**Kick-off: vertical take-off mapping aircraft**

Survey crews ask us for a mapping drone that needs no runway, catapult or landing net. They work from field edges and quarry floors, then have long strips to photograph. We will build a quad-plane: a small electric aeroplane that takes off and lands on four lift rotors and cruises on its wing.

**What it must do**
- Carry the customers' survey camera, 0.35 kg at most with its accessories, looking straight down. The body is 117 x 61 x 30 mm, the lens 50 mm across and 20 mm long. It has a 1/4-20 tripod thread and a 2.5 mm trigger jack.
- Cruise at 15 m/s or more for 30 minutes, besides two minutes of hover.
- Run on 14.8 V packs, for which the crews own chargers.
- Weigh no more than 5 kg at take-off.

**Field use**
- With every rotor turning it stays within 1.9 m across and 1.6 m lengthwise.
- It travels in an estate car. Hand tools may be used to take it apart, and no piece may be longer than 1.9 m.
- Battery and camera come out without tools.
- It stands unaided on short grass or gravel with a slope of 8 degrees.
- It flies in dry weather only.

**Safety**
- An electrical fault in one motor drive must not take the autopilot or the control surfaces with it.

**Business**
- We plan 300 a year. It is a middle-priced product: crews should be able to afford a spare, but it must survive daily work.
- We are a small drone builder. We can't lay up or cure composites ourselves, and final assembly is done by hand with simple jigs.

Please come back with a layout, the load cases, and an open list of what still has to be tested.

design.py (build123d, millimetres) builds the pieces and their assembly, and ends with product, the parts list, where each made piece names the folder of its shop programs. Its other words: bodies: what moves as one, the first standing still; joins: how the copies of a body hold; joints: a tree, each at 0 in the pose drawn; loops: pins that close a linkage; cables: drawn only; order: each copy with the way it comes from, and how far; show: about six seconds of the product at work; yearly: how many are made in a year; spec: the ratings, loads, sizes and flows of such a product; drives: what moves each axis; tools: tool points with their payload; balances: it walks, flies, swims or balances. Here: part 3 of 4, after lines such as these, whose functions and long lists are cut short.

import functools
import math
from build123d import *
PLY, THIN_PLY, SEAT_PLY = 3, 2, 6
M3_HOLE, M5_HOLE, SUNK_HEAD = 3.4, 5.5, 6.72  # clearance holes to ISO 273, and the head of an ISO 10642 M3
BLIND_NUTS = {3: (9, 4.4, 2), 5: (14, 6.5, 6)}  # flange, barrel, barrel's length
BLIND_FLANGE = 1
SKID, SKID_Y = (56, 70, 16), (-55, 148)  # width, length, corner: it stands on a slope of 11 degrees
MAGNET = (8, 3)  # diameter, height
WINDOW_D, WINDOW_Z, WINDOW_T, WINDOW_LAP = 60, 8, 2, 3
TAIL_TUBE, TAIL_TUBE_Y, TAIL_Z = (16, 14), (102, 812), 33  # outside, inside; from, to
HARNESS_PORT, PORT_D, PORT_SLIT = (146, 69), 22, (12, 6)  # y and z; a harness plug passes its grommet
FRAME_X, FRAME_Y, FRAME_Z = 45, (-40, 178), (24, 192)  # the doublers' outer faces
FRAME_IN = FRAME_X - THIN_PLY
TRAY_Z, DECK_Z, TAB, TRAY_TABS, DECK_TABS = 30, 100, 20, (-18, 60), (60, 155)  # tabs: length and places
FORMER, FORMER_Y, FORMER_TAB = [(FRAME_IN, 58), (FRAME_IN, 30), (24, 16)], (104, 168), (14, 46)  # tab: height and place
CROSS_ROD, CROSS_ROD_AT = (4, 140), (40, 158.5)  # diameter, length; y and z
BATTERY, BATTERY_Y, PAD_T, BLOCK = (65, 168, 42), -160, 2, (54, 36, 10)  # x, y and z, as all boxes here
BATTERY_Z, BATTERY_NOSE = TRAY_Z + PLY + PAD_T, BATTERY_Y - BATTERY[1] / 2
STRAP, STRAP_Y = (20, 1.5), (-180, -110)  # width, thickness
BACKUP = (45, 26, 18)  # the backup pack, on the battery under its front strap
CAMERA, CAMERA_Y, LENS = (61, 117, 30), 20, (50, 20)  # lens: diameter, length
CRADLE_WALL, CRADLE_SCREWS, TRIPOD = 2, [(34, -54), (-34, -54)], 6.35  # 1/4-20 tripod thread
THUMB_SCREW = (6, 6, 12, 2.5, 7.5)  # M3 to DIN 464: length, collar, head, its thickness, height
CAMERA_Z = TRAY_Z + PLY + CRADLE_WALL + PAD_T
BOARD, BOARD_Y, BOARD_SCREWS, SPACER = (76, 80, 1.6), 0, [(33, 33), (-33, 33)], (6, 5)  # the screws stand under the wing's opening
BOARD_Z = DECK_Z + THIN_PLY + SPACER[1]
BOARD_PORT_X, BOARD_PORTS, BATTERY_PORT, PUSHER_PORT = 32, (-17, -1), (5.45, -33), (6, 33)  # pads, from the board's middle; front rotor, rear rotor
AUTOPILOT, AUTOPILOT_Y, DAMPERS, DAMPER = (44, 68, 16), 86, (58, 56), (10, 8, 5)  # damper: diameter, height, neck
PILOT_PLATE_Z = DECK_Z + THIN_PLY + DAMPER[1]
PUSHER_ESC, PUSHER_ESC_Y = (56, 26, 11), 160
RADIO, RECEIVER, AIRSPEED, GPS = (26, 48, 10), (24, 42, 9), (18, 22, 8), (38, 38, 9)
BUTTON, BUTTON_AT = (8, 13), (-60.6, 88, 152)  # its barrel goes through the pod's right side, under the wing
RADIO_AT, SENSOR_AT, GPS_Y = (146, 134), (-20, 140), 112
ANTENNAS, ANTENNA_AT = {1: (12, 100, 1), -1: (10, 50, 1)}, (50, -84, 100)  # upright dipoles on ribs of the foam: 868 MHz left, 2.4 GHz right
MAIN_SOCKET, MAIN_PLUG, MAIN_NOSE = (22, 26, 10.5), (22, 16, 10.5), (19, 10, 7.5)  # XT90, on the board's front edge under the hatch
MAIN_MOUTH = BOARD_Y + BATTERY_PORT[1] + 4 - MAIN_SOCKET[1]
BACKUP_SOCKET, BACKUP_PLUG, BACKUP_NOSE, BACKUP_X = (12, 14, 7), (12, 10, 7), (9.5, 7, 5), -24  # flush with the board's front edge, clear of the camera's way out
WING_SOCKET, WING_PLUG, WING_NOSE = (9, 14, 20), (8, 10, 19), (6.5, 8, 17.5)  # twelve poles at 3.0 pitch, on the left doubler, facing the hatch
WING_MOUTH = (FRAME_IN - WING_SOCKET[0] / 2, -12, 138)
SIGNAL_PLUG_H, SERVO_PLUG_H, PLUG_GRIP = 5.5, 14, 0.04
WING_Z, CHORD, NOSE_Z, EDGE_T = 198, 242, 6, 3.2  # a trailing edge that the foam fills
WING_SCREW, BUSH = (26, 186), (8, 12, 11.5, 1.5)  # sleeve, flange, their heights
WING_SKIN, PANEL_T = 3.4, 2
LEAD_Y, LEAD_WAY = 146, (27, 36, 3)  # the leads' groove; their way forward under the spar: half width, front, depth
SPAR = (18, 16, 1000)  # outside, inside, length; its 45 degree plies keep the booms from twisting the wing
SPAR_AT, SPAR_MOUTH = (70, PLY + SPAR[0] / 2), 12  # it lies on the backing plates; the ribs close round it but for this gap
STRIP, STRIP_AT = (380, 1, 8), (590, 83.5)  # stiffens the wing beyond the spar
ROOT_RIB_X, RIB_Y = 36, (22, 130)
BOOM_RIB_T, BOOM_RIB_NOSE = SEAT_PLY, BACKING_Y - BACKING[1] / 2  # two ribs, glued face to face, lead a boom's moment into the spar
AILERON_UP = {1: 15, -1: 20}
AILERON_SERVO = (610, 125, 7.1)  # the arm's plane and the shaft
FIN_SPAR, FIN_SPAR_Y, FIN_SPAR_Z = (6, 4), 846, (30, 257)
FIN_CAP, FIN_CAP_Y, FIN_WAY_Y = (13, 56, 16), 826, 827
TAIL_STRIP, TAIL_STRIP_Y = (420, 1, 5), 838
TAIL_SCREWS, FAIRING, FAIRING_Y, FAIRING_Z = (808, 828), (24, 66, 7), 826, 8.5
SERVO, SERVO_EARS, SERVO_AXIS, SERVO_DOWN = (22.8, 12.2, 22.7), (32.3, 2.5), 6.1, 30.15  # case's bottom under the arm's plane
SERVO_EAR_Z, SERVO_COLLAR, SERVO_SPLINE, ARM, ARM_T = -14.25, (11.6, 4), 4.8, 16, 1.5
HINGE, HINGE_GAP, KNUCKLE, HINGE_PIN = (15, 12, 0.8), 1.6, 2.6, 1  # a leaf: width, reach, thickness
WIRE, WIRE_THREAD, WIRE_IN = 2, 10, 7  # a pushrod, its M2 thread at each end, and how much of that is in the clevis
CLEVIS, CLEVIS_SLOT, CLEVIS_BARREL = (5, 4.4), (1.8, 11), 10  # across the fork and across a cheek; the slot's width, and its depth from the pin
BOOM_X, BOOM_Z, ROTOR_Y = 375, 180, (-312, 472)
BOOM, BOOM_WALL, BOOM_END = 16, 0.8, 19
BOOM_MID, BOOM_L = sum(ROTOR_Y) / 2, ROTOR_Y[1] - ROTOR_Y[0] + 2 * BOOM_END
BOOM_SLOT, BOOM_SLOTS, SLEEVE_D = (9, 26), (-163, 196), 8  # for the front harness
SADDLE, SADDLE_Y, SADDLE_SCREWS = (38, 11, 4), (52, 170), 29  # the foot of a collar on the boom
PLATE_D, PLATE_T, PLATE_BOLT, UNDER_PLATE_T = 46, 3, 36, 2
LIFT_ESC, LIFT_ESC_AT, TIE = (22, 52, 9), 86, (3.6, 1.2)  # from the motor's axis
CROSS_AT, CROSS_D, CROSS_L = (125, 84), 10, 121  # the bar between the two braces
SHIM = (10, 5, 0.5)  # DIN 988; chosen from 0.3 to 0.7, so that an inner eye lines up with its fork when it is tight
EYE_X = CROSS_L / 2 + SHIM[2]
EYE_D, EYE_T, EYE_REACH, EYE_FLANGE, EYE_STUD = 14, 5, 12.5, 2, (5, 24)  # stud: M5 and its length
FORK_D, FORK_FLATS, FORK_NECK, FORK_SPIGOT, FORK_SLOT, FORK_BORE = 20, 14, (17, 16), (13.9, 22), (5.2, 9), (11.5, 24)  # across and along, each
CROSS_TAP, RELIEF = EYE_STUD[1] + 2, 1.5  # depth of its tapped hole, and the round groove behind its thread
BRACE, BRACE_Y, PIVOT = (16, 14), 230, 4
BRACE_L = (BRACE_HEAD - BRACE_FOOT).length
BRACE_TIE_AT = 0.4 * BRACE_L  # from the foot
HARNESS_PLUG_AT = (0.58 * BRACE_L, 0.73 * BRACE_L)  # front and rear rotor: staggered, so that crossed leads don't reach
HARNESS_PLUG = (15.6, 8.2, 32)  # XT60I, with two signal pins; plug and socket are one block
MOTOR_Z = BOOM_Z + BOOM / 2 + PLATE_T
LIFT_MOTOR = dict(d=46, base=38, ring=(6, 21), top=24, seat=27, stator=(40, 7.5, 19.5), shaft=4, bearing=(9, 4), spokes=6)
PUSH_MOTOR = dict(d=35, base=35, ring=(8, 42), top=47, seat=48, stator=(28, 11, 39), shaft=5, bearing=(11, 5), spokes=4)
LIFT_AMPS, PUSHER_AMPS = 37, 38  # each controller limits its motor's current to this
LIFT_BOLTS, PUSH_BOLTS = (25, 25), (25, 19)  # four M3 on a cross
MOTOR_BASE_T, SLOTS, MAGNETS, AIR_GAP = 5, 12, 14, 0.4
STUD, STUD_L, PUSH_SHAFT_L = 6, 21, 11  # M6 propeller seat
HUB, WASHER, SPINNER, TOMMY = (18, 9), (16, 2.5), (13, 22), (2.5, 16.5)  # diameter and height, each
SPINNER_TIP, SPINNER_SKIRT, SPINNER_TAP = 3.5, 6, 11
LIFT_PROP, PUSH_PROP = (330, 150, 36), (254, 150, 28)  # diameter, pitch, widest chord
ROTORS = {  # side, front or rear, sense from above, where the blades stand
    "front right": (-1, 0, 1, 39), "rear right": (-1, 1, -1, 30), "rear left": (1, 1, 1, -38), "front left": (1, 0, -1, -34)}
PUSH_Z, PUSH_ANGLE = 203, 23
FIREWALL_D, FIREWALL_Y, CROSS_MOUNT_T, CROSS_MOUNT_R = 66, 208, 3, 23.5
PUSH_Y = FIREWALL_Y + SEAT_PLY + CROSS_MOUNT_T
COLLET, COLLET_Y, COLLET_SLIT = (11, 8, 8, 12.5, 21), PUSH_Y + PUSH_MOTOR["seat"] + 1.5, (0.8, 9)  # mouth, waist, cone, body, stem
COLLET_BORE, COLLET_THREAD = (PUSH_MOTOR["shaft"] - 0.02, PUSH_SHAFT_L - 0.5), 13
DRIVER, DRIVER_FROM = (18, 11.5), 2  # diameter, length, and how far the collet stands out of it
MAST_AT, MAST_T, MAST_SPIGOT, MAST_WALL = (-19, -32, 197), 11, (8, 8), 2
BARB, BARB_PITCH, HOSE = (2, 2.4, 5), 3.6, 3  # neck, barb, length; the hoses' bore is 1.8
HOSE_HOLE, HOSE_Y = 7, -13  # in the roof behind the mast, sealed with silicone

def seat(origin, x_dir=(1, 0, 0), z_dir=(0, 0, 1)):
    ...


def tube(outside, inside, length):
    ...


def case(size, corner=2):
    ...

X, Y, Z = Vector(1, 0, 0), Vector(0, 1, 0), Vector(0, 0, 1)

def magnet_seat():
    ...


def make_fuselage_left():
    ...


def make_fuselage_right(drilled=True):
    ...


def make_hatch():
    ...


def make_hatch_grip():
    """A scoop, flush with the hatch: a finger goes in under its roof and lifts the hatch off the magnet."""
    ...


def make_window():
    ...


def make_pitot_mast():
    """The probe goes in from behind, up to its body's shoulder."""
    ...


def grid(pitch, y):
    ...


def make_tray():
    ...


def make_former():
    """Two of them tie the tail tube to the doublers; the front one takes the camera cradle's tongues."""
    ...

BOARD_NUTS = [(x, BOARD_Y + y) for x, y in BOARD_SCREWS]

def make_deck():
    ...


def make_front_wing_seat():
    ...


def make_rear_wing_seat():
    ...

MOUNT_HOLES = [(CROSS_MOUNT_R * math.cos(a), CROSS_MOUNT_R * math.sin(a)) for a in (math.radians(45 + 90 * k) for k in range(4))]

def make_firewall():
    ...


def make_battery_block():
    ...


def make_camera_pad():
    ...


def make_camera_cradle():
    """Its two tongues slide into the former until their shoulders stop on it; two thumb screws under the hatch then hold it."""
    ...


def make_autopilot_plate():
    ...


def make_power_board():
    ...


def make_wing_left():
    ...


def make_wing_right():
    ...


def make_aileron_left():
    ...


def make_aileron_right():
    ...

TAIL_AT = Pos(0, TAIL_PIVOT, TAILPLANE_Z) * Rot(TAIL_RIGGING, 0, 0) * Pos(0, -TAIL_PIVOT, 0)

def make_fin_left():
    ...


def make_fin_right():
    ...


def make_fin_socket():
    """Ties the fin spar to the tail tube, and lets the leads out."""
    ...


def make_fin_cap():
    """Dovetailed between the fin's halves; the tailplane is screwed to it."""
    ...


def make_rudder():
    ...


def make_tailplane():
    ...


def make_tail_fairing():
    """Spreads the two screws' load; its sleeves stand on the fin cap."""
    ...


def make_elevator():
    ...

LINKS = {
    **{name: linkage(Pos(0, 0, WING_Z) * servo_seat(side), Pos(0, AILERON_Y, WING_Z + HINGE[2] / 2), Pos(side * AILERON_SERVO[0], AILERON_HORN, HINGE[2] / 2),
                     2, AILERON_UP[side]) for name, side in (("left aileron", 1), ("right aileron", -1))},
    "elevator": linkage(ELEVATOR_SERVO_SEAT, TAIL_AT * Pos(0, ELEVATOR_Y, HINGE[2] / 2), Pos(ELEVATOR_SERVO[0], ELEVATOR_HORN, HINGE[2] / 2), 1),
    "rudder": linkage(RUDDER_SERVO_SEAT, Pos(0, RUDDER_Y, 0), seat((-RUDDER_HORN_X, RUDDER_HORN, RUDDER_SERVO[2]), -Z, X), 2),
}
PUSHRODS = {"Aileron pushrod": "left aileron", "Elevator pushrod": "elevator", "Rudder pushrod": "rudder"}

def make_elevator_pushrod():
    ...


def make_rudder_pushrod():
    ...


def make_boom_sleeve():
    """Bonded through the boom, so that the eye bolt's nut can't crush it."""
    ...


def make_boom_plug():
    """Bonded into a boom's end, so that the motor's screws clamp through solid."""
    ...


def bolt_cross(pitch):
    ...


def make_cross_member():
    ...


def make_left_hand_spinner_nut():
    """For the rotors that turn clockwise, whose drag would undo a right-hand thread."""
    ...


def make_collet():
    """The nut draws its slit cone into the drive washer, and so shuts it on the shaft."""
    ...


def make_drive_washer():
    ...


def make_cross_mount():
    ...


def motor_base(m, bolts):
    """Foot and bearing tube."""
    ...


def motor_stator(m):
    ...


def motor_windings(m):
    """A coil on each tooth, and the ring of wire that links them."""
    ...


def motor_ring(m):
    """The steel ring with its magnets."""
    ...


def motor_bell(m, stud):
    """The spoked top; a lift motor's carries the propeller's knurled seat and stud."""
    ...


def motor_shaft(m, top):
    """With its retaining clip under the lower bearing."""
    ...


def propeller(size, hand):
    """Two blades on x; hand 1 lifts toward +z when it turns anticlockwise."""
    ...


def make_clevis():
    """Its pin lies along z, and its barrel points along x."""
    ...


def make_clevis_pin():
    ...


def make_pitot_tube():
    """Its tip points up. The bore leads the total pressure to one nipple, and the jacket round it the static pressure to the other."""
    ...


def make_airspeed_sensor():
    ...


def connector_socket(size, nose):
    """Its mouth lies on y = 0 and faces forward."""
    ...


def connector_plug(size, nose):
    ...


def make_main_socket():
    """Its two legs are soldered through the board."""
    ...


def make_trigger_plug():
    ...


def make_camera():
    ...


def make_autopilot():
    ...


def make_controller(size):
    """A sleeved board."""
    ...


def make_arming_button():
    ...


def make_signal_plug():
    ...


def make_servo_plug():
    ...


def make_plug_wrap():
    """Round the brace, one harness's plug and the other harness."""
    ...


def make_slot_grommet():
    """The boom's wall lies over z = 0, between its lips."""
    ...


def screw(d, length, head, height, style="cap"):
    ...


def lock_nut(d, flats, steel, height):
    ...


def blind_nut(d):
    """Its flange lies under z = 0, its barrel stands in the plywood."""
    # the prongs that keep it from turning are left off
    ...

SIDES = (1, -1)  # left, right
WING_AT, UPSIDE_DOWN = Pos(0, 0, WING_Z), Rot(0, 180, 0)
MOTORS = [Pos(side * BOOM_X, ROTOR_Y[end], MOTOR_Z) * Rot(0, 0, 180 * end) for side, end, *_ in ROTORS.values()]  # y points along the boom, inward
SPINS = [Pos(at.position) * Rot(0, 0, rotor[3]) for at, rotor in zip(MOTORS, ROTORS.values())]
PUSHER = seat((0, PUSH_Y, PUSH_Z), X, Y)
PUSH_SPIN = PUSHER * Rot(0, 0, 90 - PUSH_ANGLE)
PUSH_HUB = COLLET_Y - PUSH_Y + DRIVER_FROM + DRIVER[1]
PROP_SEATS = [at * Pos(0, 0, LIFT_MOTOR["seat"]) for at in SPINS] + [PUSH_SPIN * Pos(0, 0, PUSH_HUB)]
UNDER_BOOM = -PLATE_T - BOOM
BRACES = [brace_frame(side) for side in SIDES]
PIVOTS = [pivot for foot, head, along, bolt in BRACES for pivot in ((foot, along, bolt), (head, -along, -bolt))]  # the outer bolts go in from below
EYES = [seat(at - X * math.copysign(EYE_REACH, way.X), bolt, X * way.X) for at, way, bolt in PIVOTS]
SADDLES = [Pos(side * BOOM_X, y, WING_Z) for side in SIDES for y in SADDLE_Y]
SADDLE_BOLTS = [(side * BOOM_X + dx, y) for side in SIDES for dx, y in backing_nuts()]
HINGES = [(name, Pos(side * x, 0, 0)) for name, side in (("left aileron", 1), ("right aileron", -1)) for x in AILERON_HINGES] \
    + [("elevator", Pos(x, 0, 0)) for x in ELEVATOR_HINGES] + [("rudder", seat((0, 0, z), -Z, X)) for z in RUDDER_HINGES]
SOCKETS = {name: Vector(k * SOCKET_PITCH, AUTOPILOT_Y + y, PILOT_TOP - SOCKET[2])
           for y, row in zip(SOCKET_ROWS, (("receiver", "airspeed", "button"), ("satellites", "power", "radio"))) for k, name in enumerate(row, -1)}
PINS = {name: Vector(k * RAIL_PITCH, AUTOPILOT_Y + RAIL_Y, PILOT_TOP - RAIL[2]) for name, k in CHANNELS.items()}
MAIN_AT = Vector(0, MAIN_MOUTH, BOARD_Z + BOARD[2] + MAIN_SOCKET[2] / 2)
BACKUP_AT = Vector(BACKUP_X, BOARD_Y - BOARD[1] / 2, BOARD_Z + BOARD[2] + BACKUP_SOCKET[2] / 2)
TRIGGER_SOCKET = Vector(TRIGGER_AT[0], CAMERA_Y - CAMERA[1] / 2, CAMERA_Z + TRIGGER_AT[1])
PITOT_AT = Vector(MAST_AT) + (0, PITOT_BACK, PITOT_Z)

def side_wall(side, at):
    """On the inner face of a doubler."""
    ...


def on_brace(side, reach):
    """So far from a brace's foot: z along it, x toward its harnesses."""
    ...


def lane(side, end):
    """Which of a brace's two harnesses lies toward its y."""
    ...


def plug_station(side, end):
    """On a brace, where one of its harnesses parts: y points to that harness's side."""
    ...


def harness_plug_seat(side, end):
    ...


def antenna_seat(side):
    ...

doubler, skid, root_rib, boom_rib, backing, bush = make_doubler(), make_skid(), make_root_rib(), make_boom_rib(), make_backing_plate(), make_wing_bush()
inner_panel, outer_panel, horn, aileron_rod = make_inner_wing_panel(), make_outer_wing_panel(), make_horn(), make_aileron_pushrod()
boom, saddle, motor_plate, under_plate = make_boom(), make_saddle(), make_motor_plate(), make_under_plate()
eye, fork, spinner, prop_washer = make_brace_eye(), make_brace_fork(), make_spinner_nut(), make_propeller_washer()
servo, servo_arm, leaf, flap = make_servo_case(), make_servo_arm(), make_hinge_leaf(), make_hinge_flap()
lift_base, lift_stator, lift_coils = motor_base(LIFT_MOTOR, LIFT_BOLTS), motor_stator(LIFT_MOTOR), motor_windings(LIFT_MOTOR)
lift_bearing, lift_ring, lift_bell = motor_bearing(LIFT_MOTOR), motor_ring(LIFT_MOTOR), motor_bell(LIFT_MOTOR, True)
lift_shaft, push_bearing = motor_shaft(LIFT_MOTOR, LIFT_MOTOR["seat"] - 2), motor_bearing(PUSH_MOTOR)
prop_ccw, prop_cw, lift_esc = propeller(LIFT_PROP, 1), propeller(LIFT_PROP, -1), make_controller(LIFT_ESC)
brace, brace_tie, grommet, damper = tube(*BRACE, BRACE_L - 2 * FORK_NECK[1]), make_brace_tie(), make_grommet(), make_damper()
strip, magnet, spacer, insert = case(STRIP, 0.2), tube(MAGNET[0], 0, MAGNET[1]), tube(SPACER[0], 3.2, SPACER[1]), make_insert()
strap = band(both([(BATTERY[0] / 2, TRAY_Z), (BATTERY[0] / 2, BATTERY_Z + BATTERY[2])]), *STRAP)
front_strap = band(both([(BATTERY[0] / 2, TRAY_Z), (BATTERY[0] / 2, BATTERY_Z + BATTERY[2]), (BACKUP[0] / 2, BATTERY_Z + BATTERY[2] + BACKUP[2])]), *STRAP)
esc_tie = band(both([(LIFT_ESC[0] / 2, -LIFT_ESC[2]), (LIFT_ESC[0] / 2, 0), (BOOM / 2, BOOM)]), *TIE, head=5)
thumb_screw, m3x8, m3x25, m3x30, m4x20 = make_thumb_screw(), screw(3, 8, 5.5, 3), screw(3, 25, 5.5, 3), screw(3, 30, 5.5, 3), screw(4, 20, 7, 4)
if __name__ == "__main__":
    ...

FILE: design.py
    clevis, clevis_pin, nut2, shim = make_clevis(), make_clevis_pin(), lock_nut(WIRE, 4, 1.6, 1.6), tube(*SHIM)
    m3x10, sunk, tail_screw, wing_screw = screw(3, 10, 5.5, 3), screw(3, 8, SUNK_HEAD, 1.86, "sunk"), screw(3, 16, 5.7, 1.65, "round"), screw(5, 20, 9.5, 3.7, "round")
    nut3, nut4, nut5, washer5 = lock_nut(3, 5.5, 2.4, 4), lock_nut(4, 7, 3.2, 5), lock_nut(5, 8, 4.7, 6.2), tube(10, 5.3, 1)
    blind3, blind5, signal_plug, servo_plug = blind_nut(3), blind_nut(5), make_signal_plug(), make_servo_plug()
    sleeve, slot_grommet, left_spinner, left_bell = make_boom_sleeve(), make_slot_grommet(), make_left_hand_spinner_nut(), motor_bell(LIFT_MOTOR, True)
    former, boom_plug, harness_plug, plug_wrap = make_former(), make_boom_plug(), case(HARNESS_PLUG, 0.5), make_plug_wrap()
    bearings = lambda m: (Pos(0, 0, 2), Pos(0, 0, m["stator"][2] + 1 - m["bearing"][1]))
    on_wing = lambda side, x, thick=PLY: WING_AT * Plane.YZ.offset(side * x - thick / 2).location
    either_way = (WING_AT, WING_AT * Pos(0, 0, PANEL_T) * UPSIDE_DOWN)
    on_flap = Pos(0, 0, -HINGE[2] / 2)

    assembly = Compound(children=[
        Location() * make_fuselage_left(),  # Fuselage left-1
        Location() * make_fuselage_right(),  # Fuselage right-1
        Location() * make_hatch(),  # Hatch-1
        Location() * make_hatch_grip(),  # Hatch grip-1
        *[magnet_seat() * Pos(0, 0, z) * magnet for z in (-MAGNET[1], 0)],  # Magnet
        *[Pos(0, y, 0) * skid for y in SKID_Y],  # Skid
        Pos(0, CAMERA_Y, WINDOW_Z) * make_window(),  # Window-1
        Pos(MAST_AT) * make_pitot_mast(),  # Pitot mast-1
        seat(PITOT_AT, X, -Y) * make_pitot_tube(),  # Pitot tube-1
        seat((0, TAIL_TUBE_Y[0], TAIL_Z), X, Y) * tube(*TAIL_TUBE, TAIL_TUBE_Y[1] - TAIL_TUBE_Y[0]),  # Tail tube-1
        *[seat((side * (EYE_X - 9), *HARNESS_PORT), Y, X * side) * grommet for side in SIDES],  # Grommet

        *[Plane.YZ.offset(x).location * doubler for x in (FRAME_IN, -FRAME_X)],  # Doubler
        Pos(0, 0, TRAY_Z) * make_tray(),  # Tray-1
        *[seat((0, y + PLY, 0), X, -Y) * former for y in FORMER_Y],  # Former
        Pos(0, 0, DECK_Z) * make_deck(),  # Deck-1
        Pos(0, 0, FRAME_Z[1]) * make_front_wing_seat(),  # Front wing seat-1
        Pos(0, 0, FRAME_Z[1]) * make_rear_wing_seat(),  # Rear wing seat-1
        *[Pos(side * WING_SCREW[0], WING_SCREW[1], FRAME_Z[1]) * blind5 for side in SIDES],  # Wing nut plate
        seat((-CROSS_ROD[1] / 2, *CROSS_ROD_AT), Y, X) * tube(CROSS_ROD[0], 0, CROSS_ROD[1]),  # Cross rod-1
        seat((0, *CROSS_AT), Y, X) * make_cross_member(),  # Cross member-1
        seat((0, FIREWALL_Y, PUSH_Z), X, Y) * make_firewall(),  # Firewall-1
        *[Pos(*at, TRAY_Z) * blind3 for at in CRADLE_SCREWS],  # Blind nut
        *[Pos(*at, DECK_Z) * blind3 for at in BOARD_NUTS],  # Blind nut
        *[seat((0, FIREWALL_Y, PUSH_Z), X, Y) * Pos(at) * blind3 for at in MOUNT_HOLES],  # Blind nut
        *[Pos(*at, WING_Z + PLY) * UPSIDE_DOWN * blind3 for at in SADDLE_BOLTS],  # Blind nut

        Pos(0, sum(STRAP_Y) / 2, TRAY_Z + PLY) * case((50, 96, PAD_T)),  # Battery pad-1
        Pos(0, BATTERY_Y, BATTERY_Z) * case(BATTERY, 4),  # Battery-1
        seat((0, BATTERY_NOSE - BLOCK[2], BATTERY_Z + BATTERY[2] / 2), X, Y) * make_battery_block(),  # Battery block-1
        Pos(0, STRAP_Y[1], 0) * strap,  # Battery strap-1
        Pos(0, STRAP_Y[0], 0) * front_strap,  # Front strap-1
        Pos(0, STRAP_Y[0], BATTERY_Z + BATTERY[2]) * case(BACKUP),  # Backup pack-1
        Pos(MAIN_AT) * make_main_socket(),  # Main socket-1
        Pos(MAIN_AT) * connector_plug(MAIN_PLUG, MAIN_NOSE),  # Main plug-1
        Pos(BACKUP_AT) * connector_socket(BACKUP_SOCKET, BACKUP_NOSE),  # Backup socket-1
        Pos(BACKUP_AT) * connector_plug(BACKUP_PLUG, BACKUP_NOSE),  # Backup plug-1
        Pos(WING_MOUTH) * connector_socket(WING_SOCKET, WING_NOSE),  # Wing socket-1
        Pos(WING_MOUTH) * connector_plug(WING_PLUG, WING_NOSE),  # Wing plug-1
        Pos(0, CAMERA_Y, TRAY_Z + PLY) * make_camera_cradle(),  # Camera cradle-1
        Pos(0, CAMERA_Y, CAMERA_Z - PAD_T) * make_camera_pad(),  # Camera pad-1
        Pos(0, CAMERA_Y, CAMERA_Z) * make_camera(),  # Camera-1
        seat((CAMERA[0] / 2 + 3, CAMERA_Y, CAMERA_Z + CAMERA[2] / 2), Y, X) * screw(TRIPOD, 9, 12, 3, "round"),  # Tripod screw-1
        *[Pos(*at, TRAY_Z + PLY + CRADLE_WALL) * thumb_screw for at in CRADLE_SCREWS],  # Cradle screw
        seat(TRIGGER_SOCKET, X, -Y) * make_trigger_plug(),  # Trigger plug-1
        Pos(0, BOARD_Y, BOARD_Z) * make_power_board(),  # Power board-1
        *[Pos(*at, DECK_Z + THIN_PLY) * spacer for at in BOARD_NUTS],  # Spacer
        *[Pos(*at, BOARD_Z + BOARD[2]) * m3x10 for at in BOARD_NUTS],  # Board screw
        *[Pos(*at, DECK_Z + THIN_PLY) * damper for at in grid(DAMPERS, AUTOPILOT_Y)],  # Damper
        Pos(0, AUTOPILOT_Y, PILOT_PLATE_Z) * make_autopilot_plate(),  # Autopilot plate-1
        Pos(0, AUTOPILOT_Y, PILOT_PLATE_Z + THIN_PLY) * make_autopilot(),  # Autopilot-1
        *[Pos(at) * signal_plug for at in SOCKETS.values()],  # Signal plug
        *[Pos(at) * servo_plug for at in PINS.values()],  # Servo plug
        Pos(0, PUSHER_ESC_Y, DECK_Z + THIN_PLY) * make_controller(PUSHER_ESC),  # Pusher controller-1
        side_wall(1, RADIO_AT) * case(RADIO),  # Telemetry radio-1
        side_wall(-1, RADIO_AT) * case(RECEIVER),  # Receiver-1
        seat(BUTTON_AT, Y, -X) * make_arming_button(),  # Arming button-1
        antenna_seat(1) * case(ANTENNAS[1]),  # Telemetry antenna-1
        antenna_seat(-1) * case(ANTENNAS[-1]),  # Receiver antenna-1
        side_wall(-1, SENSOR_AT) * make_airspeed_sensor(),  # Airspeed sensor-1
        Pos(0, GPS_Y, WING_Z) * case(GPS, 4),  # Satellite receiver-1

        WING_AT * make_wing_left(),  # Wing left-1
        WING_AT * make_wing_right(),  # Wing right-1
        *[at * inner_panel for at in either_way],  # Inner wing panel
        *[at * outer_panel for at in either_way],  # Outer wing panel
        WING_AT * seat((-SPAR[2] / 2, *SPAR_AT), Y, X) * tube(*SPAR),  # Wing spar-1
        *[WING_AT * Pos(side * STRIP_AT[0], STRIP_AT[1], PANEL_T) * strip for side in SIDES],  # Wing strip
        *[on_wing(side, ROOT_RIB_X) * root_rib for side in SIDES],  # Root rib
        *[on_wing(side, BOOM_X + way * BOOM_RIB_T / 2, BOOM_RIB_T) * boom_rib for side in SIDES for way in (-1, 1)],  # Boom rib
        *[WING_AT * Pos(side * BOOM_X, 0, 0) * backing for side in SIDES],  # Backing plate
        *[WING_AT * Pos(side * WING_SCREW[0], WING_SCREW[1], 0) * bush for side in SIDES],  # Wing bush
        *[WING_AT * Pos(side * WING_SCREW[0], WING_SCREW[1], BUSH[2] + BUSH[3]) * wing_screw for side in SIDES],  # Wing screw
        LINKS["left aileron"]["surface"] * on_flap * make_aileron_left(),  # Aileron left-1
        LINKS["right aileron"]["surface"] * on_flap * make_aileron_right(),  # Aileron right-1

        Location() * make_fin_left(),  # Fin left-1
        Location() * make_fin_right(),  # Fin right-1
        Location() * make_fin_socket(),  # Fin socket-1
        Pos(0, FIN_SPAR_Y, FIN_SPAR_Z[0]) * tube(*FIN_SPAR, FIN_SPAR_Z[1] - FIN_SPAR_Z[0]),  # Fin spar-1
        Location() * make_fin_cap(),  # Fin cap-1
        *[TAIL_AT * Pos(0, y, 0) * insert for y in TAIL_SCREWS],  # Insert
        LINKS["rudder"]["surface"] * make_rudder(),  # Rudder-1
        TAIL_AT * make_tailplane(),  # Tailplane-1
        TAIL_AT * Pos(0, TAIL_STRIP_Y, 0) * case(TAIL_STRIP, 0.2),  # Tailplane strip-1
        TAIL_AT * make_tail_fairing(),  # Tail fairing-1
        *[TAIL_AT * Pos(0, y, FAIRING_Z + 2) * tail_screw for y in TAIL_SCREWS],  # Tail screw
        LINKS["elevator"]["surface"] * on_flap * make_elevator(),  # Elevator-1

        *[link["servo"] * servo for link in LINKS.values()],  # Servo
        *[link["arm"] * servo_arm for link in LINKS.values()],  # Servo arm
        *[link["horn"] * horn for link in LINKS.values()],  # Horn
        *[LINKS[name]["rod"] * aileron_rod for name in ("left aileron", "right aileron")],  # Aileron pushrod
        LINKS["elevator"]["rod"] * make_elevator_pushrod(),  # Elevator pushrod-1
        LINKS["rudder"]["rod"] * make_rudder_pushrod(),  # Rudder pushrod-1

        *[at * clevis for link in LINKS.values() for at in link["clevises"]],  # Clevis
        *[at * Pos(0, 0, CLEVIS[0] / 2) * clevis_pin for link in LINKS.values() for at in link["clevises"]],  # Clevis pin
        *[at * seat(X * (CLEVIS_SLOT[1] + CLEVIS_BARREL), Y, X) * nut2 for link in LINKS.values() for at in link["clevises"]],  # Clevis nut
        *[LINKS[name]["pin"] * at * leaf for name, at in HINGES],  # Hinge leaf
        *[LINKS[name]["surface"] * at * flap for name, at in HINGES],  # Hinge flap

        *[Pos(side * BOOM_X, BOOM_MID, BOOM_Z) * boom for side in SIDES],  # Boom
        *[at * saddle for at in SADDLES],  # Saddle
        *[Pos(*at, WING_Z - SADDLE[2]) * UPSIDE_DOWN * m3x10 for at in SADDLE_BOLTS],  # Saddle screw
        *[Pos(side * BOOM_X, y, BOOM_Z - BOOM / 2) * slot_grommet for side in SIDES for y in BOOM_SLOTS],  # Slot grommet
        *[at * Pos(0, 0, -BOOM) * sleeve for at in EYES[1::2]],  # Boom sleeve
        *[at * eye for at in EYES],  # Brace eye
        *[at * Pos(0, 0, -SHIM[2]) * shim for at in EYES[0::2]],  # Eye shim
        *[at * Pos(0, 0, -BOOM - 1) * washer5 for at in EYES[1::2]],  # Eye washer
        *[at * Pos(0, 0, -BOOM - 1) * UPSIDE_DOWN * nut5 for at in EYES[1::2]],  # Eye nut
        *[seat(at, bolt, -way) * fork for at, way, bolt in PIVOTS],  # Brace fork
        *[seat(foot + along * FORK_NECK[1], bolt, along) * brace for foot, _, along, bolt in BRACES],  # Brace
        *[seat(at + bolt * FORK_FLATS / 2, way, bolt) * m4x20 for at, way, bolt in PIVOTS],  # Brace bolt
        *[seat(at - bolt * FORK_FLATS / 2, way, -bolt) * nut4 for at, way, bolt in PIVOTS],  # Brace nut
        *[on_brace(side, BRACE_TIE_AT) * brace_tie for side in SIDES],  # Brace tie
        *[harness_plug_seat(side, end) * harness_plug for side in SIDES for end in (0, 1)],  # Harness plug
        *[plug_station(side, end) * plug_wrap for side in SIDES for end in (0, 1)],  # Plug wrap

        *[at * Pos(0, 0, BOOM_Z - MOTOR_Z) * boom_plug for at in MOTORS],  # Boom plug
        *[at * Pos(0, 0, -PLATE_T) * motor_plate for at in MOTORS],  # Motor plate
        *[at * Pos(0, 0, UNDER_BOOM - UNDER_PLATE_T) * under_plate for at in MOTORS],  # Under plate
        *[at * Pos(*hole, -PLATE_T) * UPSIDE_DOWN * m3x8 for at in MOTORS for hole in bolt_cross(LIFT_BOLTS)[:2]],  # Motor screw
        *[at * Pos(*hole, UNDER_BOOM - UNDER_PLATE_T) * UPSIDE_DOWN * m3x25 for at in MOTORS for hole in bolt_cross(LIFT_BOLTS)[2:]],  # Long motor screw
        *[at * Pos(0, PLATE_BOLT, 0) * m3x30 for at in MOTORS],  # Plate bolt
        *[at * Pos(0, PLATE_BOLT, UNDER_BOOM - UNDER_PLATE_T) * UPSIDE_DOWN * nut3 for at in MOTORS],  # Plate nut
        *[at * Pos(0, LIFT_ESC_AT, UNDER_BOOM - LIFT_ESC[2]) * lift_esc for at in MOTORS],  # Lift controller
        *[at * Pos(0, LIFT_ESC_AT + dy, UNDER_BOOM) * esc_tie for at in MOTORS for dy in (-14, 14)],  # Controller tie
        *[at * lift_base for at in MOTORS],  # Lift motor base
        *[at * lift_stator for at in MOTORS],  # Lift motor stator
        *[at * lift_coils for at in MOTORS],  # Lift motor windings
        *[at * place * lift_bearing for at in MOTORS for place in bearings(LIFT_MOTOR)],  # Lift motor bearing
        *[at * lift_shaft for at in SPINS],  # Lift motor shaft
        *[at * lift_ring for at in SPINS],  # Lift motor ring
        *[at * lift_bell for at in SPINS[0::2]],  # Lift motor bell
        *[at * left_bell for at in SPINS[1::2]],  # Left hand motor bell
        *[at * prop_ccw for at in PROP_SEATS[0:4:2]],  # Anticlockwise propeller
        *[at * prop_cw for at in PROP_SEATS[1:4:2]],  # Clockwise propeller
        *[at * Pos(0, 0, HUB[1]) * prop_washer for at in PROP_SEATS],  # Propeller washer
        *[at * Pos(0, 0, HUB[1] + WASHER[1]) * spinner for at in PROP_SEATS[0::2]],  # Spinner nut
        *[at * Pos(0, 0, HUB[1] + WASHER[1]) * left_spinner for at in PROP_SEATS[1::2]],  # Left hand spinner nut

        PUSHER * Pos(0, 0, -CROSS_MOUNT_T) * make_cross_mount(),  # Cross mount-1
        *[PUSHER * Pos(*at, -CROSS_MOUNT_T) * UPSIDE_DOWN * sunk for at in bolt_cross(PUSH_BOLTS)],  # Pusher screw
        *[PUSHER * Pos(at) * m3x10 for at in MOUNT_HOLES],  # Firewall screw
        PUSHER * motor_base(PUSH_MOTOR, PUSH_BOLTS),  # Pusher motor base-1
        PUSHER * motor_stator(PUSH_MOTOR),  # Pusher motor stator-1
        PUSHER * motor_windings(PUSH_MOTOR),  # Pusher motor windings-1
        *[PUSHER * place * push_bearing for place in bearings(PUSH_MOTOR)],  # Pusher motor bearing
        PUSH_SPIN * motor_shaft(PUSH_MOTOR, PUSH_MOTOR["seat"] + PUSH_SHAFT_L),  # Pusher motor shaft-1
        PUSH_SPIN * motor_ring(PUSH_MOTOR),  # Pusher motor ring-1
        PUSH_SPIN * motor_bell(PUSH_MOTOR, False),  # Pusher motor bell-1
        PUSH_SPIN * Pos(0, 0, COLLET_Y - PUSH_Y) * make_collet(),  # Collet-1
        PUSH_SPIN * Pos(0, 0, PUSH_HUB - DRIVER[1]) * make_drive_washer(),  # Drive washer-1
        PROP_SEATS[4] * Pos(0, 0, HUB[1]) * UPSIDE_DOWN * propeller(PUSH_PROP, -1),  # Pusher propeller-1
    ])


# ================================================================ the product
BLACK, ORANGE, CARBON, BRIGHT = "#232427 plastic", "#f26a1b plastic", "#2b2c2e plastic", "aluminium"
ALUMINIUM = "aluminium 6061-T6"
LIFT_UNIT = "brushless outrunner motor 4012, 700 KV, 14.8 V 550 W, M6 propeller stud"
PUSH_UNIT = "brushless outrunner motor 3548, 900 KV, 14.8 V 550 W, shaft 5"
SERVO_UNIT = "hobby servo 14 g, metal gears, 5.5 V 0.7 A, 0.25 N m"
HINGE_UNIT = "pinned nylon model hinge 15 x 24"


def made(material, finish, *names):
    return {name: {"folder": name.lower().replace(" ", "_"), "material": material, "finish": finish} for name in names}


def bought(name, material, finish, grams, *threads):
    return {"bought": name, "material": material, "finish": finish, "grams": grams, **({"threads": list(threads)} if threads else {})}


def thread(male, d, pitch, start, end):
    return {"male": male, "d": d, "pitch": pitch, "from": list(start), "to": list(end)}


def motor_parts(title, unit, bolts, grams, *stud):
    holes = [thread(False, 3, 0.5, (*at, 0), (*at, MOTOR_BASE_T)) for at in bolt_cross(bolts)]
    parts = (("base", "aluminium 7075", "black anodised", holes), ("stator", "silicon steel", "dark grey paint", ()), ("windings", "copper", "copper", ()),
             ("bearing", "bearing steel", "steel", ()), ("shaft", "steel", "steel", ()), ("ring", "steel and neodymium", "black paint", ()),
             ("bell", "aluminium 7075", BRIGHT, stud))
    return {f"{title} motor {part}": bought(unit, material, finish, weight, *threads) for (part, material, finish, threads), weight in zip(parts, grams)}


pieces = {
    **made("foam", BLACK, "Fuselage left", "Fuselage right", "Wing left", "Wing right", "Inner wing panel", "Outer wing panel",
           "Tailplane", "Elevator", "Rudder", "Battery block", "Camera pad"),
    **made("foam", ORANGE, "Hatch", "Aileron left", "Aileron right", "Fin left", "Fin right"),
    **made("plywood", "plywood", "Doubler", "Tray", "Former", "Deck", "Front wing seat", "Rear wing seat", "Root rib", "Boom rib", "Backing plate"),
    **made("plywood", "black paint", "Firewall"),
    **made("PA12", BLACK, "Camera cradle", "Autopilot plate", "Fin socket", "Fin cap", "Tail fairing"),
    **made("PA12", ORANGE, "Pitot mast", "Hatch grip"),
    **made("PA6-GF30", BLACK, "Saddle", "Boom plug"),
    **made("PA6", "white plastic", "Horn"),
    **made("ABS", BLACK, "Skid"),
    **made("acrylic", "clear", "Window"),
    **made("phenolic laminate", BLACK, "Under plate"),
    # the pushrods' wire is drawn spring-hard
    **made("stainless steel 304", "stainless steel", "Aileron pushrod", "Elevator pushrod", "Rudder pushrod"),
    **made(ALUMINIUM, BRIGHT, "Motor plate", "Cross mount", "Spinner nut", "Propeller washer", "Drive washer", "Collet", "Cross member", "Wing bush",
           "Left hand spinner nut", "Boom sleeve"),
    **made(ALUMINIUM, "black anodised", "Boom", "Brace fork"),
    **made("aluminium 7075-T6", "black anodised", "Brace eye"),
    **made("FR4", "green plastic", "Power board"),

    **motor_parts("Lift", LIFT_UNIT, LIFT_BOLTS, (14, 44, 29, 1, 2.5, 35, 11), thread(True, STUD, 1, (0, 0, LIFT_MOTOR["seat"] + HUB[1]), (0, 0, LIFT_MOTOR["seat"] + STUD_L))),
    **motor_parts("Pusher", PUSH_UNIT, PUSH_BOLTS, (16, 46, 30, 2, 9, 42, 8)),
    "Anticlockwise propeller": bought("propeller 13 x 6 inch, anticlockwise, bore 6", "carbon-filled nylon", CARBON, 18),
    "Clockwise propeller": bought("propeller 13 x 6 inch, clockwise, bore 6", "carbon-filled nylon", CARBON, 18),
    "Pusher propeller": bought("propeller 10 x 6 inch, pusher, bore 6", "glass-filled nylon", "#7d8688 plastic", 16),
    "Servo": bought(SERVO_UNIT, "nylon", "black plastic", 13),
    "Servo arm": bought(SERVO_UNIT, "nylon", "white plastic", 1),
    "Clevis": bought("nylon model clevis M2, for a pin of 1.6", "nylon", "white plastic", 0.35,
                     thread(False, WIRE, 0.4, (CLEVIS_SLOT[1], 0, 0), (CLEVIS_SLOT[1] + CLEVIS_BARREL, 0, 0))),
    "Clevis pin": bought("headed clevis pin 1.6 x 5.5, knurled under the head", "brass", "brass", 0.13),
    "Hinge leaf": bought(HINGE_UNIT, "nylon", "white plastic", 0.25),
    "Hinge flap": bought(HINGE_UNIT, "nylon", "white plastic", 0.2),
    "Lift controller": bought(f"brushless speed controller 40 A, 14.8 V, sleeved, with current sensor, limit set to {LIFT_AMPS} A", "FR4", "black plastic", 30),
    "Pusher controller": bought(f"brushless speed controller 60 A, 14.8 V, sleeved, with current sensor, limit set to {PUSHER_AMPS} A", "FR4", "blue plastic", 48),
    "Battery": bought("lithium polymer battery pack 4S 14.8 V 10 Ah 25 C, with protection board and thermistor", "lithium polymer", "blue plastic", 850),
    "Main socket": bought("XT90 board connector, right-angled, 90 A, 180 A for 10 s", "brass and nylon", "yellow plastic", 8),
    "Main plug": bought("XT90-S anti-spark plug, 90 A, 180 A for 10 s", "nylon", "yellow plastic", 8),
    "Backup pack": bought("lithium polymer battery pack 4S 14.8 V 0.3 Ah 25 C", "lithium polymer", "yellow plastic", 38),
    "Backup socket": bought("keyed two-pole board socket, surface-mounted, 10 A", "nylon", "black plastic", 1.5),
    "Backup plug": bought("keyed two-pole plug, 10 A, crimped", "nylon", "black plastic", 1.5),
    "Harness plug": bought("XT60I connector with two signal pins, plug and socket, 30 A, 60 A for 10 s", "nylon", "black plastic", 7),
    "Wing socket": bought("keyed twelve-pole socket, 3.0 pitch, 5 A, crimped", "nylon", "black plastic", 2.5),
    "Wing plug": bought("keyed twelve-pole plug with latch, 3.0 pitch, 5 A, crimped", "nylon", "black plastic", 2),
    "Trigger plug": bought("jack plug 2.5 mm", "nylon", "black plastic", 1),
    "Autopilot": bought("autopilot 5 V 2 W with gyroscopes, accelerometers and barometer", "ABS", "dark grey plastic", 38),
    "Satellite receiver": bought("GNSS receiver with compass, 5 V 0.3 W", "ABS", "black plastic", 20),
    "Telemetry radio": bought("telemetry radio 868 MHz, 5 V 0.5 W", "ABS", "grey plastic", 18),
    "Receiver": bought("radio control receiver 2.4 GHz, 5 V 0.5 W", "ABS", "black plastic", 12),
    "Telemetry antenna": bought("flexible dipole antenna 868 MHz, self-adhesive, with coaxial lead", "polyimide", "black plastic", 2),
    "Receiver antenna": bought("flexible dipole antenna 2.4 GHz, self-adhesive, with coaxial lead", "polyimide", "black plastic", 1),
    "Airspeed sensor": bought("differential pressure sensor with two hose nipples, 5 V 0.02 W", "ABS", "grey plastic", 4),
    "Pitot tube": bought("pitot-static probe 4 x 98 with two hose nipples", "aluminium", BRIGHT, 4),
    "Arming button": bought("arming push button with lamp, 3.3 V", "ABS", "black plastic", 3),
    "Signal plug": bought("keyed six-pole plug, 1.25 pitch, crimped", "nylon", "white plastic", 0.2),
    "Servo plug": bought("keyed three-pole servo plug, 2.54 pitch, crimped", "nylon", "black plastic", 0.3),
    "Camera": bought("survey camera 16 megapixel with its own cell, 1/4-20 socket", "magnesium", "black paint", 250,
                     thread(False, TRIPOD, 1.27, (CAMERA[0] / 2, 0, CAMERA[2] / 2), (CAMERA[0] / 2 - 7, 0, CAMERA[2] / 2))),
    "Tripod screw": bought("camera screw 1/4-20 x 9", "stainless steel", "stainless steel", 3, thread(True, TRIPOD, 1.27, (0, 0, 0), (0, 0, -9))),
    "Wing spar": bought("carbon tube 18 x 16 x 1000, roll-wrapped, half of its plies at +/-45 degrees", "carbon fibre", CARBON, 83),
    "Tail tube": bought("carbon tube 16 x 14, cut to length", "carbon fibre", CARBON, 52),
    "Brace": bought("carbon tube 16 x 14, cut to brace length", "carbon fibre", CARBON, 21),
    "Fin spar": bought("carbon tube 6 x 4, cut to length", "carbon fibre", CARBON, 5.5),
    "Cross rod": bought("carbon rod 4, cut to length", "carbon fibre", CARBON, 2.7),
    "Wing strip": bought("carbon strip 8 x 1, cut to length", "carbon fibre", CARBON, 4.7),
    "Tailplane strip": bought("carbon strip 5 x 1, cut to length", "carbon fibre", CARBON, 3.3),
    "Battery pad": bought("hook-and-loop pad 50 x 96, self-adhesive", "fabric", "black fabric", 3),
    "Battery strap": bought("hook-and-loop strap 20 x 300", "fabric", "red fabric", 4),
    "Front strap": bought("hook-and-loop strap 20 x 300, round battery and backup pack", "fabric", "red fabric", 4),
    "Plug wrap": bought("hook-and-loop strap 20 x 150", "fabric", "black fabric", 2),
    "Controller tie": bought("nylon cable tie, 3.6 wide, round boom and controller", "nylon", "black plastic", 0.4),
    "Brace tie": bought("nylon cable tie, 3.6 wide, round brace and harness", "nylon", "black plastic", 0.3),
    "Damper": bought("rubber ball damper 10 x 8", "silicone", "blue rubber", 0.6),
    "Grommet": bought("rubber grommet 22 x 8 with slit membrane", "rubber", "black rubber", 1),
    "Slot grommet": bought("oval rubber grommet 9 x 26", "rubber", "black rubber", 0.4),
    "Spacer": bought("nylon spacer 6 x 3.2 x 5", "nylon", "white plastic", 0.1),
    "Blind nut": bought("blind nut M3 for plywood", "mild steel", "zinc steel", 0.6, thread(False, 3, 0.5, (0, 0, -BLIND_FLANGE), (0, 0, BLIND_NUTS[3][2]))),
    "Wing nut plate": bought("blind nut M5 for plywood", "mild steel", "zinc steel", 1.6, thread(False, 5, 0.8, (0, 0, -BLIND_FLANGE), (0, 0, BLIND_NUTS[5][2]))),
    "Cradle screw": bought("knurled thumb screw M3 x 6, with collar, head 12 x 7.5", "stainless steel 303", "stainless steel", 3.5,
                           thread(True, 3, 0.5, (0, 0, 0), (0, 0, -THUMB_SCREW[0]))),
    "Eye shim": bought("shim ring 5 x 10 x 0.5, steel, DIN 988", "steel", "steel", 0.23),
    "Magnet": {"bought": "MAGNET 8x3"},
    "Insert": {"bought": "INSERT M3x6"},
    # screws and eye bolts that have no lock nut go in with threadlocker
    "Wing screw": {"bought": "ISO7045 M5x20"},
    "Tail screw": {"bought": "ISO7380 M3x16"},
    "Board screw": {"bought": "ISO4762 M3x10"},
    "Saddle screw": {"bought": "ISO4762 M3x10"},
    "Motor screw": {"bought": "ISO4762 M3x8"},
    "Long motor screw": {"bought": "ISO4762 M3x25"},
    "Plate bolt": {"bought": "ISO4762 M3x30"},
    "Clevis nut": {"bought": "ISO4032 M2"},
    "Plate nut": {"bought": "ISO10511 M3"},
    "Brace bolt": {"bought": "ISO4762 M4x20"},
    "Brace nut": {"bought": "ISO10511 M4"},
    "Eye washer": {"bought": "ISO7089 M5"},
    "Eye nut": {"bought": "ISO7040 M5"},
    "Pusher screw": {"bought": "ISO10642 M3x8"},
    "Firewall screw": {"bought": "ISO4762 M3x10"},
}
pieces["Spinner nut"]["threads"] = [thread(False, STUD, 1, (0, 0, 0), (0, 0, SPINNER_TAP))]
for left, right in (("Left hand spinner nut", "Spinner nut"), ("Left hand motor bell", "Lift motor bell")):
    pieces[left] = {**pieces[right], **pieces.get(left, {}), "threads": [{**pieces[right]["threads"][0], "left": True}]}
for name, link in PUSHRODS.items():
    length = LINKS[link]["length"]
    pieces[name]["threads"] = [thread(True, WIRE, 0.4, (0, 0, start), (0, 0, start + WIRE_THREAD)) for start in (0, round(length - WIRE_THREAD, 2))]
pieces["Collet"]["threads"] = [thread(True, STUD, 1, (0, 0, COLLET[3] + COLLET[4] - COLLET_THREAD), (0, 0, COLLET[3] + COLLET[4]))]
pieces["Brace eye"]["threads"] = [thread(True, EYE_STUD[0], 0.8, (0, 0, -RELIEF), (0, 0, -EYE_STUD[1]))]
pieces["Cross member"]["threads"] = [thread(False, EYE_STUD[0], 0.8, (0, 0, way * CROSS_L / 2), (0, 0, way * (CROSS_L / 2 - CROSS_TAP))) for way in SIDES]


def n(name, *numbers):
    return [f"{name}-{k}" for k in numbers]


def span(name, first, last):
    return n(name, *range(first, last + 1))


def xyz(v):
    return [round(c, 4) for c in Vector(v)]


def join(how, these, *those):
    return [[a, b, how] for a in ([these] if isinstance(these, str) else these) for b in those]


LIFT_PROPS = ["Anticlockwise propeller-1", "Clockwise propeller-1", "Anticlockwise propeller-2", "Clockwise propeller-2"]
LIFT_BELLS = ["Lift motor bell-1", "Left hand motor bell-1", "Lift motor bell-2", "Left hand motor bell-2"]
LIFT_NUTS = ["Spinner nut-1", "Left hand spinner nut-1", "Spinner nut-2", "Left hand spinner nut-2"]
ROTOR_BOOMS = n("Boom", 2, 2, 1, 1)
BOOM_RIBS = {k: n("Boom rib", 2 * k - 1, 2 * k) for k in (1, 2)}
PODS, FINS, WINGS = ("Fuselage left-1", "Fuselage right-1"), ("Fin left-1", "Fin right-1"), ("Wing left-1", "Wing right-1")
SURFACES = {  # the flap, its pushrod, its hinges, the hinge line, its throw each way, and where it stands
    "left aileron": ("Aileron left-1", "Aileron pushrod-1", (1, 3), X, 25, AILERON_UP[1]),
    "right aileron": ("Aileron right-1", "Aileron pushrod-2", (4, 6), X, 25, AILERON_UP[-1]),
    "elevator": ("Elevator-1", "Elevator pushrod-1", (7, 10), X, 20, 0),
    "rudder": ("Rudder-1", "Rudder pushrod-1", (11, 13), Z, 25, 0),
}


def fixed_parts(title, k):
    return [*(f"{title} motor {part}-{k}" for part in ("base", "stator", "windings")), *n(f"{title} motor bearing", 2 * k - 1, 2 * k)]


def turning_parts(title, k):
    return [LIFT_BELLS[k - 1] if title == "Lift" else f"{title} motor bell-{k}", f"{title} motor ring-{k}", f"{title} motor shaft-{k}"]


bodies, joints, loops, drives = {"airframe": ["Fuselage right-1"]}, [], [], []
for k, (name, at) in enumerate(zip(ROTORS, MOTORS), 1):
    name += " rotor"
    bodies[name] = [*turning_parts("Lift", k), LIFT_PROPS[k - 1], f"Propeller washer-{k}", LIFT_NUTS[k - 1]]
    joints.append({"name": name, "type": "hinge", "on": "airframe", "moves": name, "at": xyz(at.position), "axis": [0, 0, 1]})
    # 700 rpm/V is 0.0136 N m/A: 24 A steady, and 37 A at the peak, where 14.0 V and 88 milliohm of motor, harness and pack leave 7550 rpm;
    # hover at 4.99 kg, with wiring and the full payload, takes 0.25 N m at 5400 rpm
    drives.append({"joint": name, "by": [f"Lift motor stator-{k}", f"Lift motor ring-{k}"], "rated": 0.32, "peak": 0.49, "speed": 45300})
bodies["pusher"] = [*turning_parts("Pusher", 1), "Collet-1", "Drive washer-1", "Pusher propeller-1", "Propeller washer-5", "Spinner nut-3"]
joints.append({"name": "pusher", "type": "hinge", "on": "airframe", "moves": "pusher", "at": xyz(PUSHER.position), "axis": [0, 1, 0]})
# 900 rpm/V is 0.0106 N m/A: 28 A steady and 38 A at the peak, 11000 rpm under load
drives.append({"joint": "pusher", "by": ["Pusher motor stator-1", "Pusher motor ring-1"], "rated": 0.3, "peak": 0.4, "speed": 66000})
for k, (name, (surface, wire, hinges, axis, throw, stands)) in enumerate(SURFACES.items(), 1):
    link = LINKS[name]
    pin = link["surface"].position + axis * (link["eye"] - link["surface"].position).dot(axis)
    gain = (link["eye"] - pin).length / ARM
    bodies |= {name: [surface, f"Horn-{k}", *span("Hinge flap", *hinges)], f"{name} servo": [f"Servo arm-{k}"],
               f"{name} rod": [wire, *(f"{part}-{i}" for part in ("Clevis", "Clevis pin", "Clevis nut") for i in (2 * k - 1, 2 * k))]}
    joints += [{"name": name, "type": "hinge", "on": "airframe", "moves": name, "at": xyz(pin), "axis": xyz(axis), "range": [-throw - stands, throw - stands]},
               {"name": f"{name} servo", "type": "hinge", "on": "airframe", "moves": f"{name} servo", "at": xyz(link["servo"].position), "axis": xyz(axis)},
               {"name": f"{name} rod", "type": "hinge", "on": f"{name} servo", "moves": f"{name} rod", "at": xyz(link["tip"]), "axis": xyz(axis)}]
    loops.append({"between": [f"{name} rod", name], "at": xyz(link["eye"]), "axis": xyz(axis)})
    drives.append({"joint": name, "by": [f"Servo-{k}", f"Servo arm-{k}"], "rated": round(0.08 * gain, 2), "peak": round(0.25 * gain, 2), "speed": round(500 / gain)})

joins = [
    *join("glue", PODS[0], PODS[1], "Doubler-1", "Grommet-1"), *join("glue", PODS[1], "Doubler-2", "Grommet-2", "Arming button-1", "Pitot mast-1"),
    *join("glue", PODS, "Tray-1", "Firewall-1", "Tail tube-1", "Window-1", "Magnet-1", "Skid-1", "Skid-2", "Battery block-1"),
    *join("glue", n("Doubler", 1, 2), "Tray-1", "Deck-1", "Former-1", "Former-2", "Front wing seat-1", "Rear wing seat-1", "Cross rod-1", "Cross member-1"),
    *join("glue", "Tail tube-1", "Former-1", "Former-2"), ["Camera pad-1", "Camera cradle-1", "glue"],
    *join("glue", "Hatch-1", "Magnet-2", "Hatch grip-1"), ["Magnet-1", "Magnet-2", "magnet"], ["Pitot mast-1", "Pitot tube-1", "glue"],
    *join("glue", "Tray-1", "Battery pad-1", *n("Blind nut", 1, 2)), *join("glue", "Deck-1", *n("Blind nut", 3, 4), *n("Spacer", 1, 2)),
    *join("glue", "Firewall-1", *span("Blind nut", 5, 8)), *join("glue", "Rear wing seat-1", *n("Wing nut plate", 1, 2)),
    *join("snap", span("Damper", 1, 4), "Deck-1", "Autopilot plate-1"),
    # hook-and-loop straps, which pass through the tray's slots and open by hand
    *join("tie", ("Battery strap-1", "Front strap-1"), "Battery-1"), ["Front strap-1", "Backup pack-1", "tie"],
    *(pair for k in range(1, 5) for pair in join("tie", f"Plug wrap-{k}", f"Brace-{(k + 1) // 2}", f"Harness plug-{k}")),
    # double-sided foam tape, which peels off for service
    ["Autopilot-1", "Autopilot plate-1", "glue"], ["Pusher controller-1", "Deck-1", "glue"], *join("glue", WINGS, "Satellite receiver-1"),
    *join("glue", "Doubler-1", "Telemetry radio-1", "Wing socket-1"), *join("glue", "Doubler-2", "Receiver-1", "Airspeed sensor-1"),
    [PODS[0], "Telemetry antenna-1", "glue"], [PODS[1], "Receiver antenna-1", "glue"],
    *([f"Lift controller-{k}", boom_copy, "glue"] for k, boom_copy in enumerate(ROTOR_BOOMS, 1)),
    # the plugs hold by their contacts' springs and latches, and pull out by hand
    *join("press", "Autopilot-1", *span("Signal plug", 1, len(SOCKETS)), *span("Servo plug", 1, len(PINS))),
    ["Main socket-1", "Main plug-1", "press"], ["Backup socket-1", "Backup plug-1", "press"], ["Wing socket-1", "Wing plug-1", "press"], ["Camera-1", "Trigger plug-1", "press"],
    ["Power board-1", "Main socket-1", "solder"], ["Power board-1", "Backup socket-1", "solder"], *([f"Clevis-{k}", f"Clevis pin-{k}", "press"] for k in range(1, 9)),
    # knurled inserts, melted in
    *join("press", "Fin cap-1", *n("Insert", 1, 2)),
    [*WINGS, "glue"],
    *(pair for k, wing in enumerate(WINGS, 1) for pair in (
        *join("glue", wing, "Wing spar-1", *span("Hinge leaf", 3 * k - 2, 3 * k), *BOOM_RIBS[k],
              *(f"{name}-{k}" for name in ("Inner wing panel", "Outer wing panel", "Wing strip", "Root rib", "Backing plate", "Wing bush", "Servo"))),
        *join("glue", "Wing spar-1", f"Root rib-{k}", *BOOM_RIBS[k], f"Backing plate-{k}"), [*BOOM_RIBS[k], "glue"],
        *join("glue", f"Backing plate-{k}", *BOOM_RIBS[k], *span("Blind nut", 5 + 4 * k, 8 + 4 * k)),
        *join("glue", f"Boom-{k}", f"Boom sleeve-{k}", *n("Saddle", 2 * k - 1, 2 * k)), *join("snap", f"Boom-{k}", *n("Slot grommet", 2 * k - 1, 2 * k)),
        # a jig sets the forks' distance and keeps their slots in one plane while the glue cures
        *join("glue", f"Brace-{k}", *n("Brace fork", 2 * k - 1, 2 * k)), [f"Brace-{k}", f"Brace tie-{k}", "tie"])),
    *(pair for k, (surface, _, hinges, *_) in enumerate(SURFACES.values(), 1) for pair in join("glue", surface, f"Horn-{k}", *span("Hinge flap", *hinges))),
    [*FINS, "glue"], *join("glue", FINS, "Tail tube-1", "Fin spar-1", "Fin cap-1", "Servo-3", "Servo-4", *span("Hinge leaf", 11, 13)),
    *join("glue", "Fin socket-1", "Tail tube-1", "Fin spar-1"), ["Fin cap-1", "Fin spar-1", "glue"],
    *join("glue", "Tailplane-1", "Tailplane strip-1", "Tail fairing-1", *span("Hinge leaf", 7, 10)),
    *(pair for k, boom_copy in enumerate(ROTOR_BOOMS, 1) for pair in (
        [f"Boom plug-{k}", boom_copy, "glue"], *join("tie", n("Controller tie", 2 * k - 1, 2 * k), f"Lift controller-{k}", boom_copy))),
    # the spinner nut shuts the collet by its cone; no screw crosses the slit
    ["Collet-1", "Pusher motor shaft-1", "clamp"],
]


# ---------------------------------------------------------------- wiring
# Rails:
#   14.8 V  battery, 10 Ah, 250 A at most; through 10 AWG leads and the XT90-S main plug to the power board's shunts and bus;
#           48 A in hover, 160 A for seconds at full throttle, where the autopilot eases the pusher back. Pulling the main plug cuts every drive.
#           Each branch has a fuse of its own on the bus, so that a fault in one drive leaves the others, the autopilot and the servos alive.
#   5.2 V   3 A fuse and step-down on the power board, for the autopilot, which feeds its sensors and radios (0.8 A).
#   5.5 V   3 A fuse and step-down on the power board, for the autopilot's servo rail (four servos, 2.8 A stalled).
#   backup  14.8 V, 0.3 Ah, through a two-core lead and a keyed plug to the power board; a changeover switch there feeds the 5.2 V and 5.5 V
#           step-downs from it while the main voltage is under 12 V, and keeps it off the motors' bus.
# Loads and inputs:
#   lift motors 1 to 4    front right, rear right, rear left, front left, on board ports J2 to J5 in that order, behind a 40 A fuse each;
#                         12 A in hover, 37 A peak; a harness (two 14 AWG, throttle, return) with an XT60I plug on the brace to a 40 A controller,
#                         and three 16 AWG silicone phases, in the rotor's wash
#   pusher motor          38 A peak; 50 A fuse, two 12 AWG from J6 to the 60 A controller, three 14 AWG phases, and a signal lead from the servo rail
#   servos 1 to 4         0.7 A each; three-core 24 AWG leads to plugs on the servo rail, by the wing plug or through the tail tube
#   wing plug             both aileron leads and the satellite receiver's; they hang in a loop that lets the wing lift off, and part under the hatch
#   power board           six shunts and a current monitor, a voltage divider; six-core lead (5.2 V, volts, amps) to the autopilot's power socket;
#                         four pairs (a throttle each, and 5.5 V or return) to its servo rail. With its two screws out it slides out through the hatch
#   satellite receiver, telemetry radio, control receiver, airspeed sensor: a keyed lead each to the autopilot; a coaxial lead from each radio to its antenna
#   camera trigger        from the servo rail to a jack plug in the camera's front, which is pulled before the camera slides out
#   arming button         to the autopilot's safety input: no output gives a pulse until it is pressed; the radio's kill switch does the same in flight
# The bullet plugs of the phases and of the pusher controller's supply, the plug in each servo's pocket and those on the board's two signal sockets
# aren't drawn
def lead(d, finish, *points, radius=None):
    """A cable through corner points, each corner rounded."""
    points, radius = [Vector(p) for p in points], radius or 3.3 * d
    ways = [(b - a).normalized() for a, b in zip(points, points[1:])]
    through = [(points[0], ways[0])]
    for corner, before, after in zip(points[1:], ways, ways[1:]):
        reach = radius * math.tan(math.radians(before.get_angle(after)) / 2)
        through += [(corner - before * reach, before), ((corner + (after - before).normalized() * (math.hypot(reach, radius) - radius)), (before + after).normalized()),
                    (corner + after * reach, after)]
    through.append((points[-1], ways[-1]))
    return {"d": d, "finish": finish, "through": [["airframe", xyz(at), xyz(way)] for at, way in through]}


def harness(side, end):
    """From the power board, through the pod's side and along the brace to its plug, and on from there to a lift controller."""
    beside = lambda reach: (on_brace(side, reach) * Pos(BRACE[0] / 2 + 2.4, 2.7 * lane(side, end))).position
    in_line = lambda reach: (harness_plug_seat(side, end) * Pos(0, 0, reach)).position
    x, y, z, (port_y, port_z) = side * BOOM_X, BOARD_Y + BOARD_PORTS[end], HARNESS_PORT[1] + 2.7 * (2 * end - 1), HARNESS_PORT
    under = BOOM_Z - BOOM / 2 - LIFT_ESC[2] / 2
    esc = ROTOR_Y[end] + (1 - 2 * end) * (LIFT_ESC_AT + LIFT_ESC[1] / 2)
    inside = [(side * BOARD_PORT_X, y, BOARD_Z), (side * 38, y, z), (side * 38, port_y, z), (side * 82, port_y, z)]
    if end:
        last = [(x - side * 36, BRACE_Y + 30, 160), (x, BRACE_Y + 50, 160), (x, esc - 35, under), (x, esc, under)]
    else:
        out, into = BOOM_SLOTS
        last = [(x - side * 48, BRACE_Y + 13, 157), (x, BRACE_Y + 13, 157), (x, into + 26, 157), (x, into - 14, BOOM_Z),
                (x, out + 13, BOOM_Z), (x, out - 9, under), (x, esc, under)]
    clear = HARNESS_PLUG[2] + 5
    to_plug = [beside(HARNESS_PLUG_AT[end] - clear), in_line(-6), in_line(0)]
    past_other = [] if end else [beside(HARNESS_PLUG_AT[0] + clear), beside(HARNESS_PLUG_AT[1] + clear - 15)]
    return [lead(5, "black rubber", *inside, beside(0.22 * BRACE_L), *to_plug),
            lead(5, "black rubber", in_line(HARNESS_PLUG[2]), in_line(HARNESS_PLUG[2] + 6), *past_other, *last)]


def phases(at, inboard, d=3):
    """Round the boom's end, from a lift motor to its controller."""
    z, end, foot = UNDER_BOOM - LIFT_ESC[2] / 2, LIFT_ESC_AT - LIFT_ESC[1] / 2, LIFT_MOTOR["base"] / 2
    return [lead(d, "black rubber", *((at * Pos(inboard * x, y, h)).position for x, y, h in (
        (-k - 5, -math.sqrt(foot ** 2 - (k + 5) ** 2), 2.8), (-k - 5, -28.6, 2.8), (2 - k, -27.6, -14.2 - k), (20, -24, -14.2 - k),
        (20 - k, 28, -17 - k), (6 - k, end - 9, z), (6 - k, end, z))), radius=3 * d) for k in (-d - 0.2, 0, d + 0.2)]


BOARD_TOP, LEAD_Z, PACK_TOP, ESC_Z = BOARD_Z + BOARD[2], WING_Z + AILERON_SERVO[2], BATTERY_Z + BATTERY[2], DECK_Z + THIN_PLY + PUSHER_ESC[2] / 2
ESC_FRONT, ESC_REAR = (PUSHER_ESC_Y + way * PUSHER_ESC[1] / 2 for way in (-1, 1))
POLES = ((1, "red rubber"), (-1, "black rubber"))
SERVO_LEAD = 4 - SERVO_DOWN  # where it leaves the case
ROOT_Z, BEHIND_SOCKET = WING_Z + LEAD_WAY[2] / 2, WING_SOCKET[1]


def on_board(at, z, side=1):
    return side * at[0], BOARD_Y + at[1], z


def on_wing_plug(y, way):
    """In line with one of the wing plug's three leads, from its mouth."""
    return Vector(WING_MOUTH) + (0, y, 5 * way)


def wing_loop(x, way):
    """Forward under the spar, down into the bay, and round to the wing plug."""
    drop, z, turn = LEAD_WAY[1] + 16, 170 - 3 * way, on_wing_plug(-WING_PLUG[1] - 13 + 3 * way, way)
    return (x, drop, ROOT_Z), (x, drop, z), (turn.X - 10, 5, z), (turn.X, turn.Y, z), turn, on_wing_plug(-WING_PLUG[1], way)


def hose(way):
    """From a nipple of the probe, down the mast's back and through the roof, to its nipple on the sensor."""
    x, z = MAST_AT[0] + way * BARB_PITCH / 2, SENSOR_AT[1] - way * BARB_PITCH / 2
    return lead(HOSE, "white rubber", (x, PITOT_AT.Y, PITOT_AT.Z), (x, HOSE_Y, PITOT_AT.Z), (x, HOSE_Y, 180), (x, SENSOR_AT[0], 165), (x, SENSOR_AT[0], z),
                (AIRSPEED[2] - FRAME_IN, SENSOR_AT[0], z), radius=3 * HOSE)


def to_pilot(name, z):
    """Down from that height to a plug on the autopilot."""
    top = PINS[name] + Z * SERVO_PLUG_H if name in PINS else SOCKETS[name] + Z * SIGNAL_PLUG_H
    return (top.X, top.Y, z), top


def down_tail(name, x):
    """Down through the deck, over the front former and into the tail tube."""
    mouth = TAIL_TUBE_Y[0] - 11
    return (*reversed(to_pilot(name, 147)), (x, 134, 147), (x, 134, 66), (x, mouth, 66), (x, mouth, TAIL_Z), (x, FIN_WAY_Y, TAIL_Z))


cables = [
    *(lead(5, colour, (x, BATTERY_Y + 10, PACK_TOP), (x, BATTERY_Y + 10, MAIN_AT.Z + 20), (x, MAIN_MOUTH - 55, MAIN_AT.Z + 20), (x, MAIN_MOUTH - 32, MAIN_AT.Z),
           (x, MAIN_MOUTH - MAIN_PLUG[1], MAIN_AT.Z)) for s, colour in POLES for x in [s * BATTERY_PORT[0]]),
    lead(3, "black rubber", (-15, STRAP_Y[0] + BACKUP[1] / 2, PACK_TOP + BACKUP[2] / 2), (-15, -135, PACK_TOP + BACKUP[2] / 2), (BACKUP_X, -75, BACKUP_AT.Z),
         BACKUP_AT - Y * BACKUP_PLUG[1]),
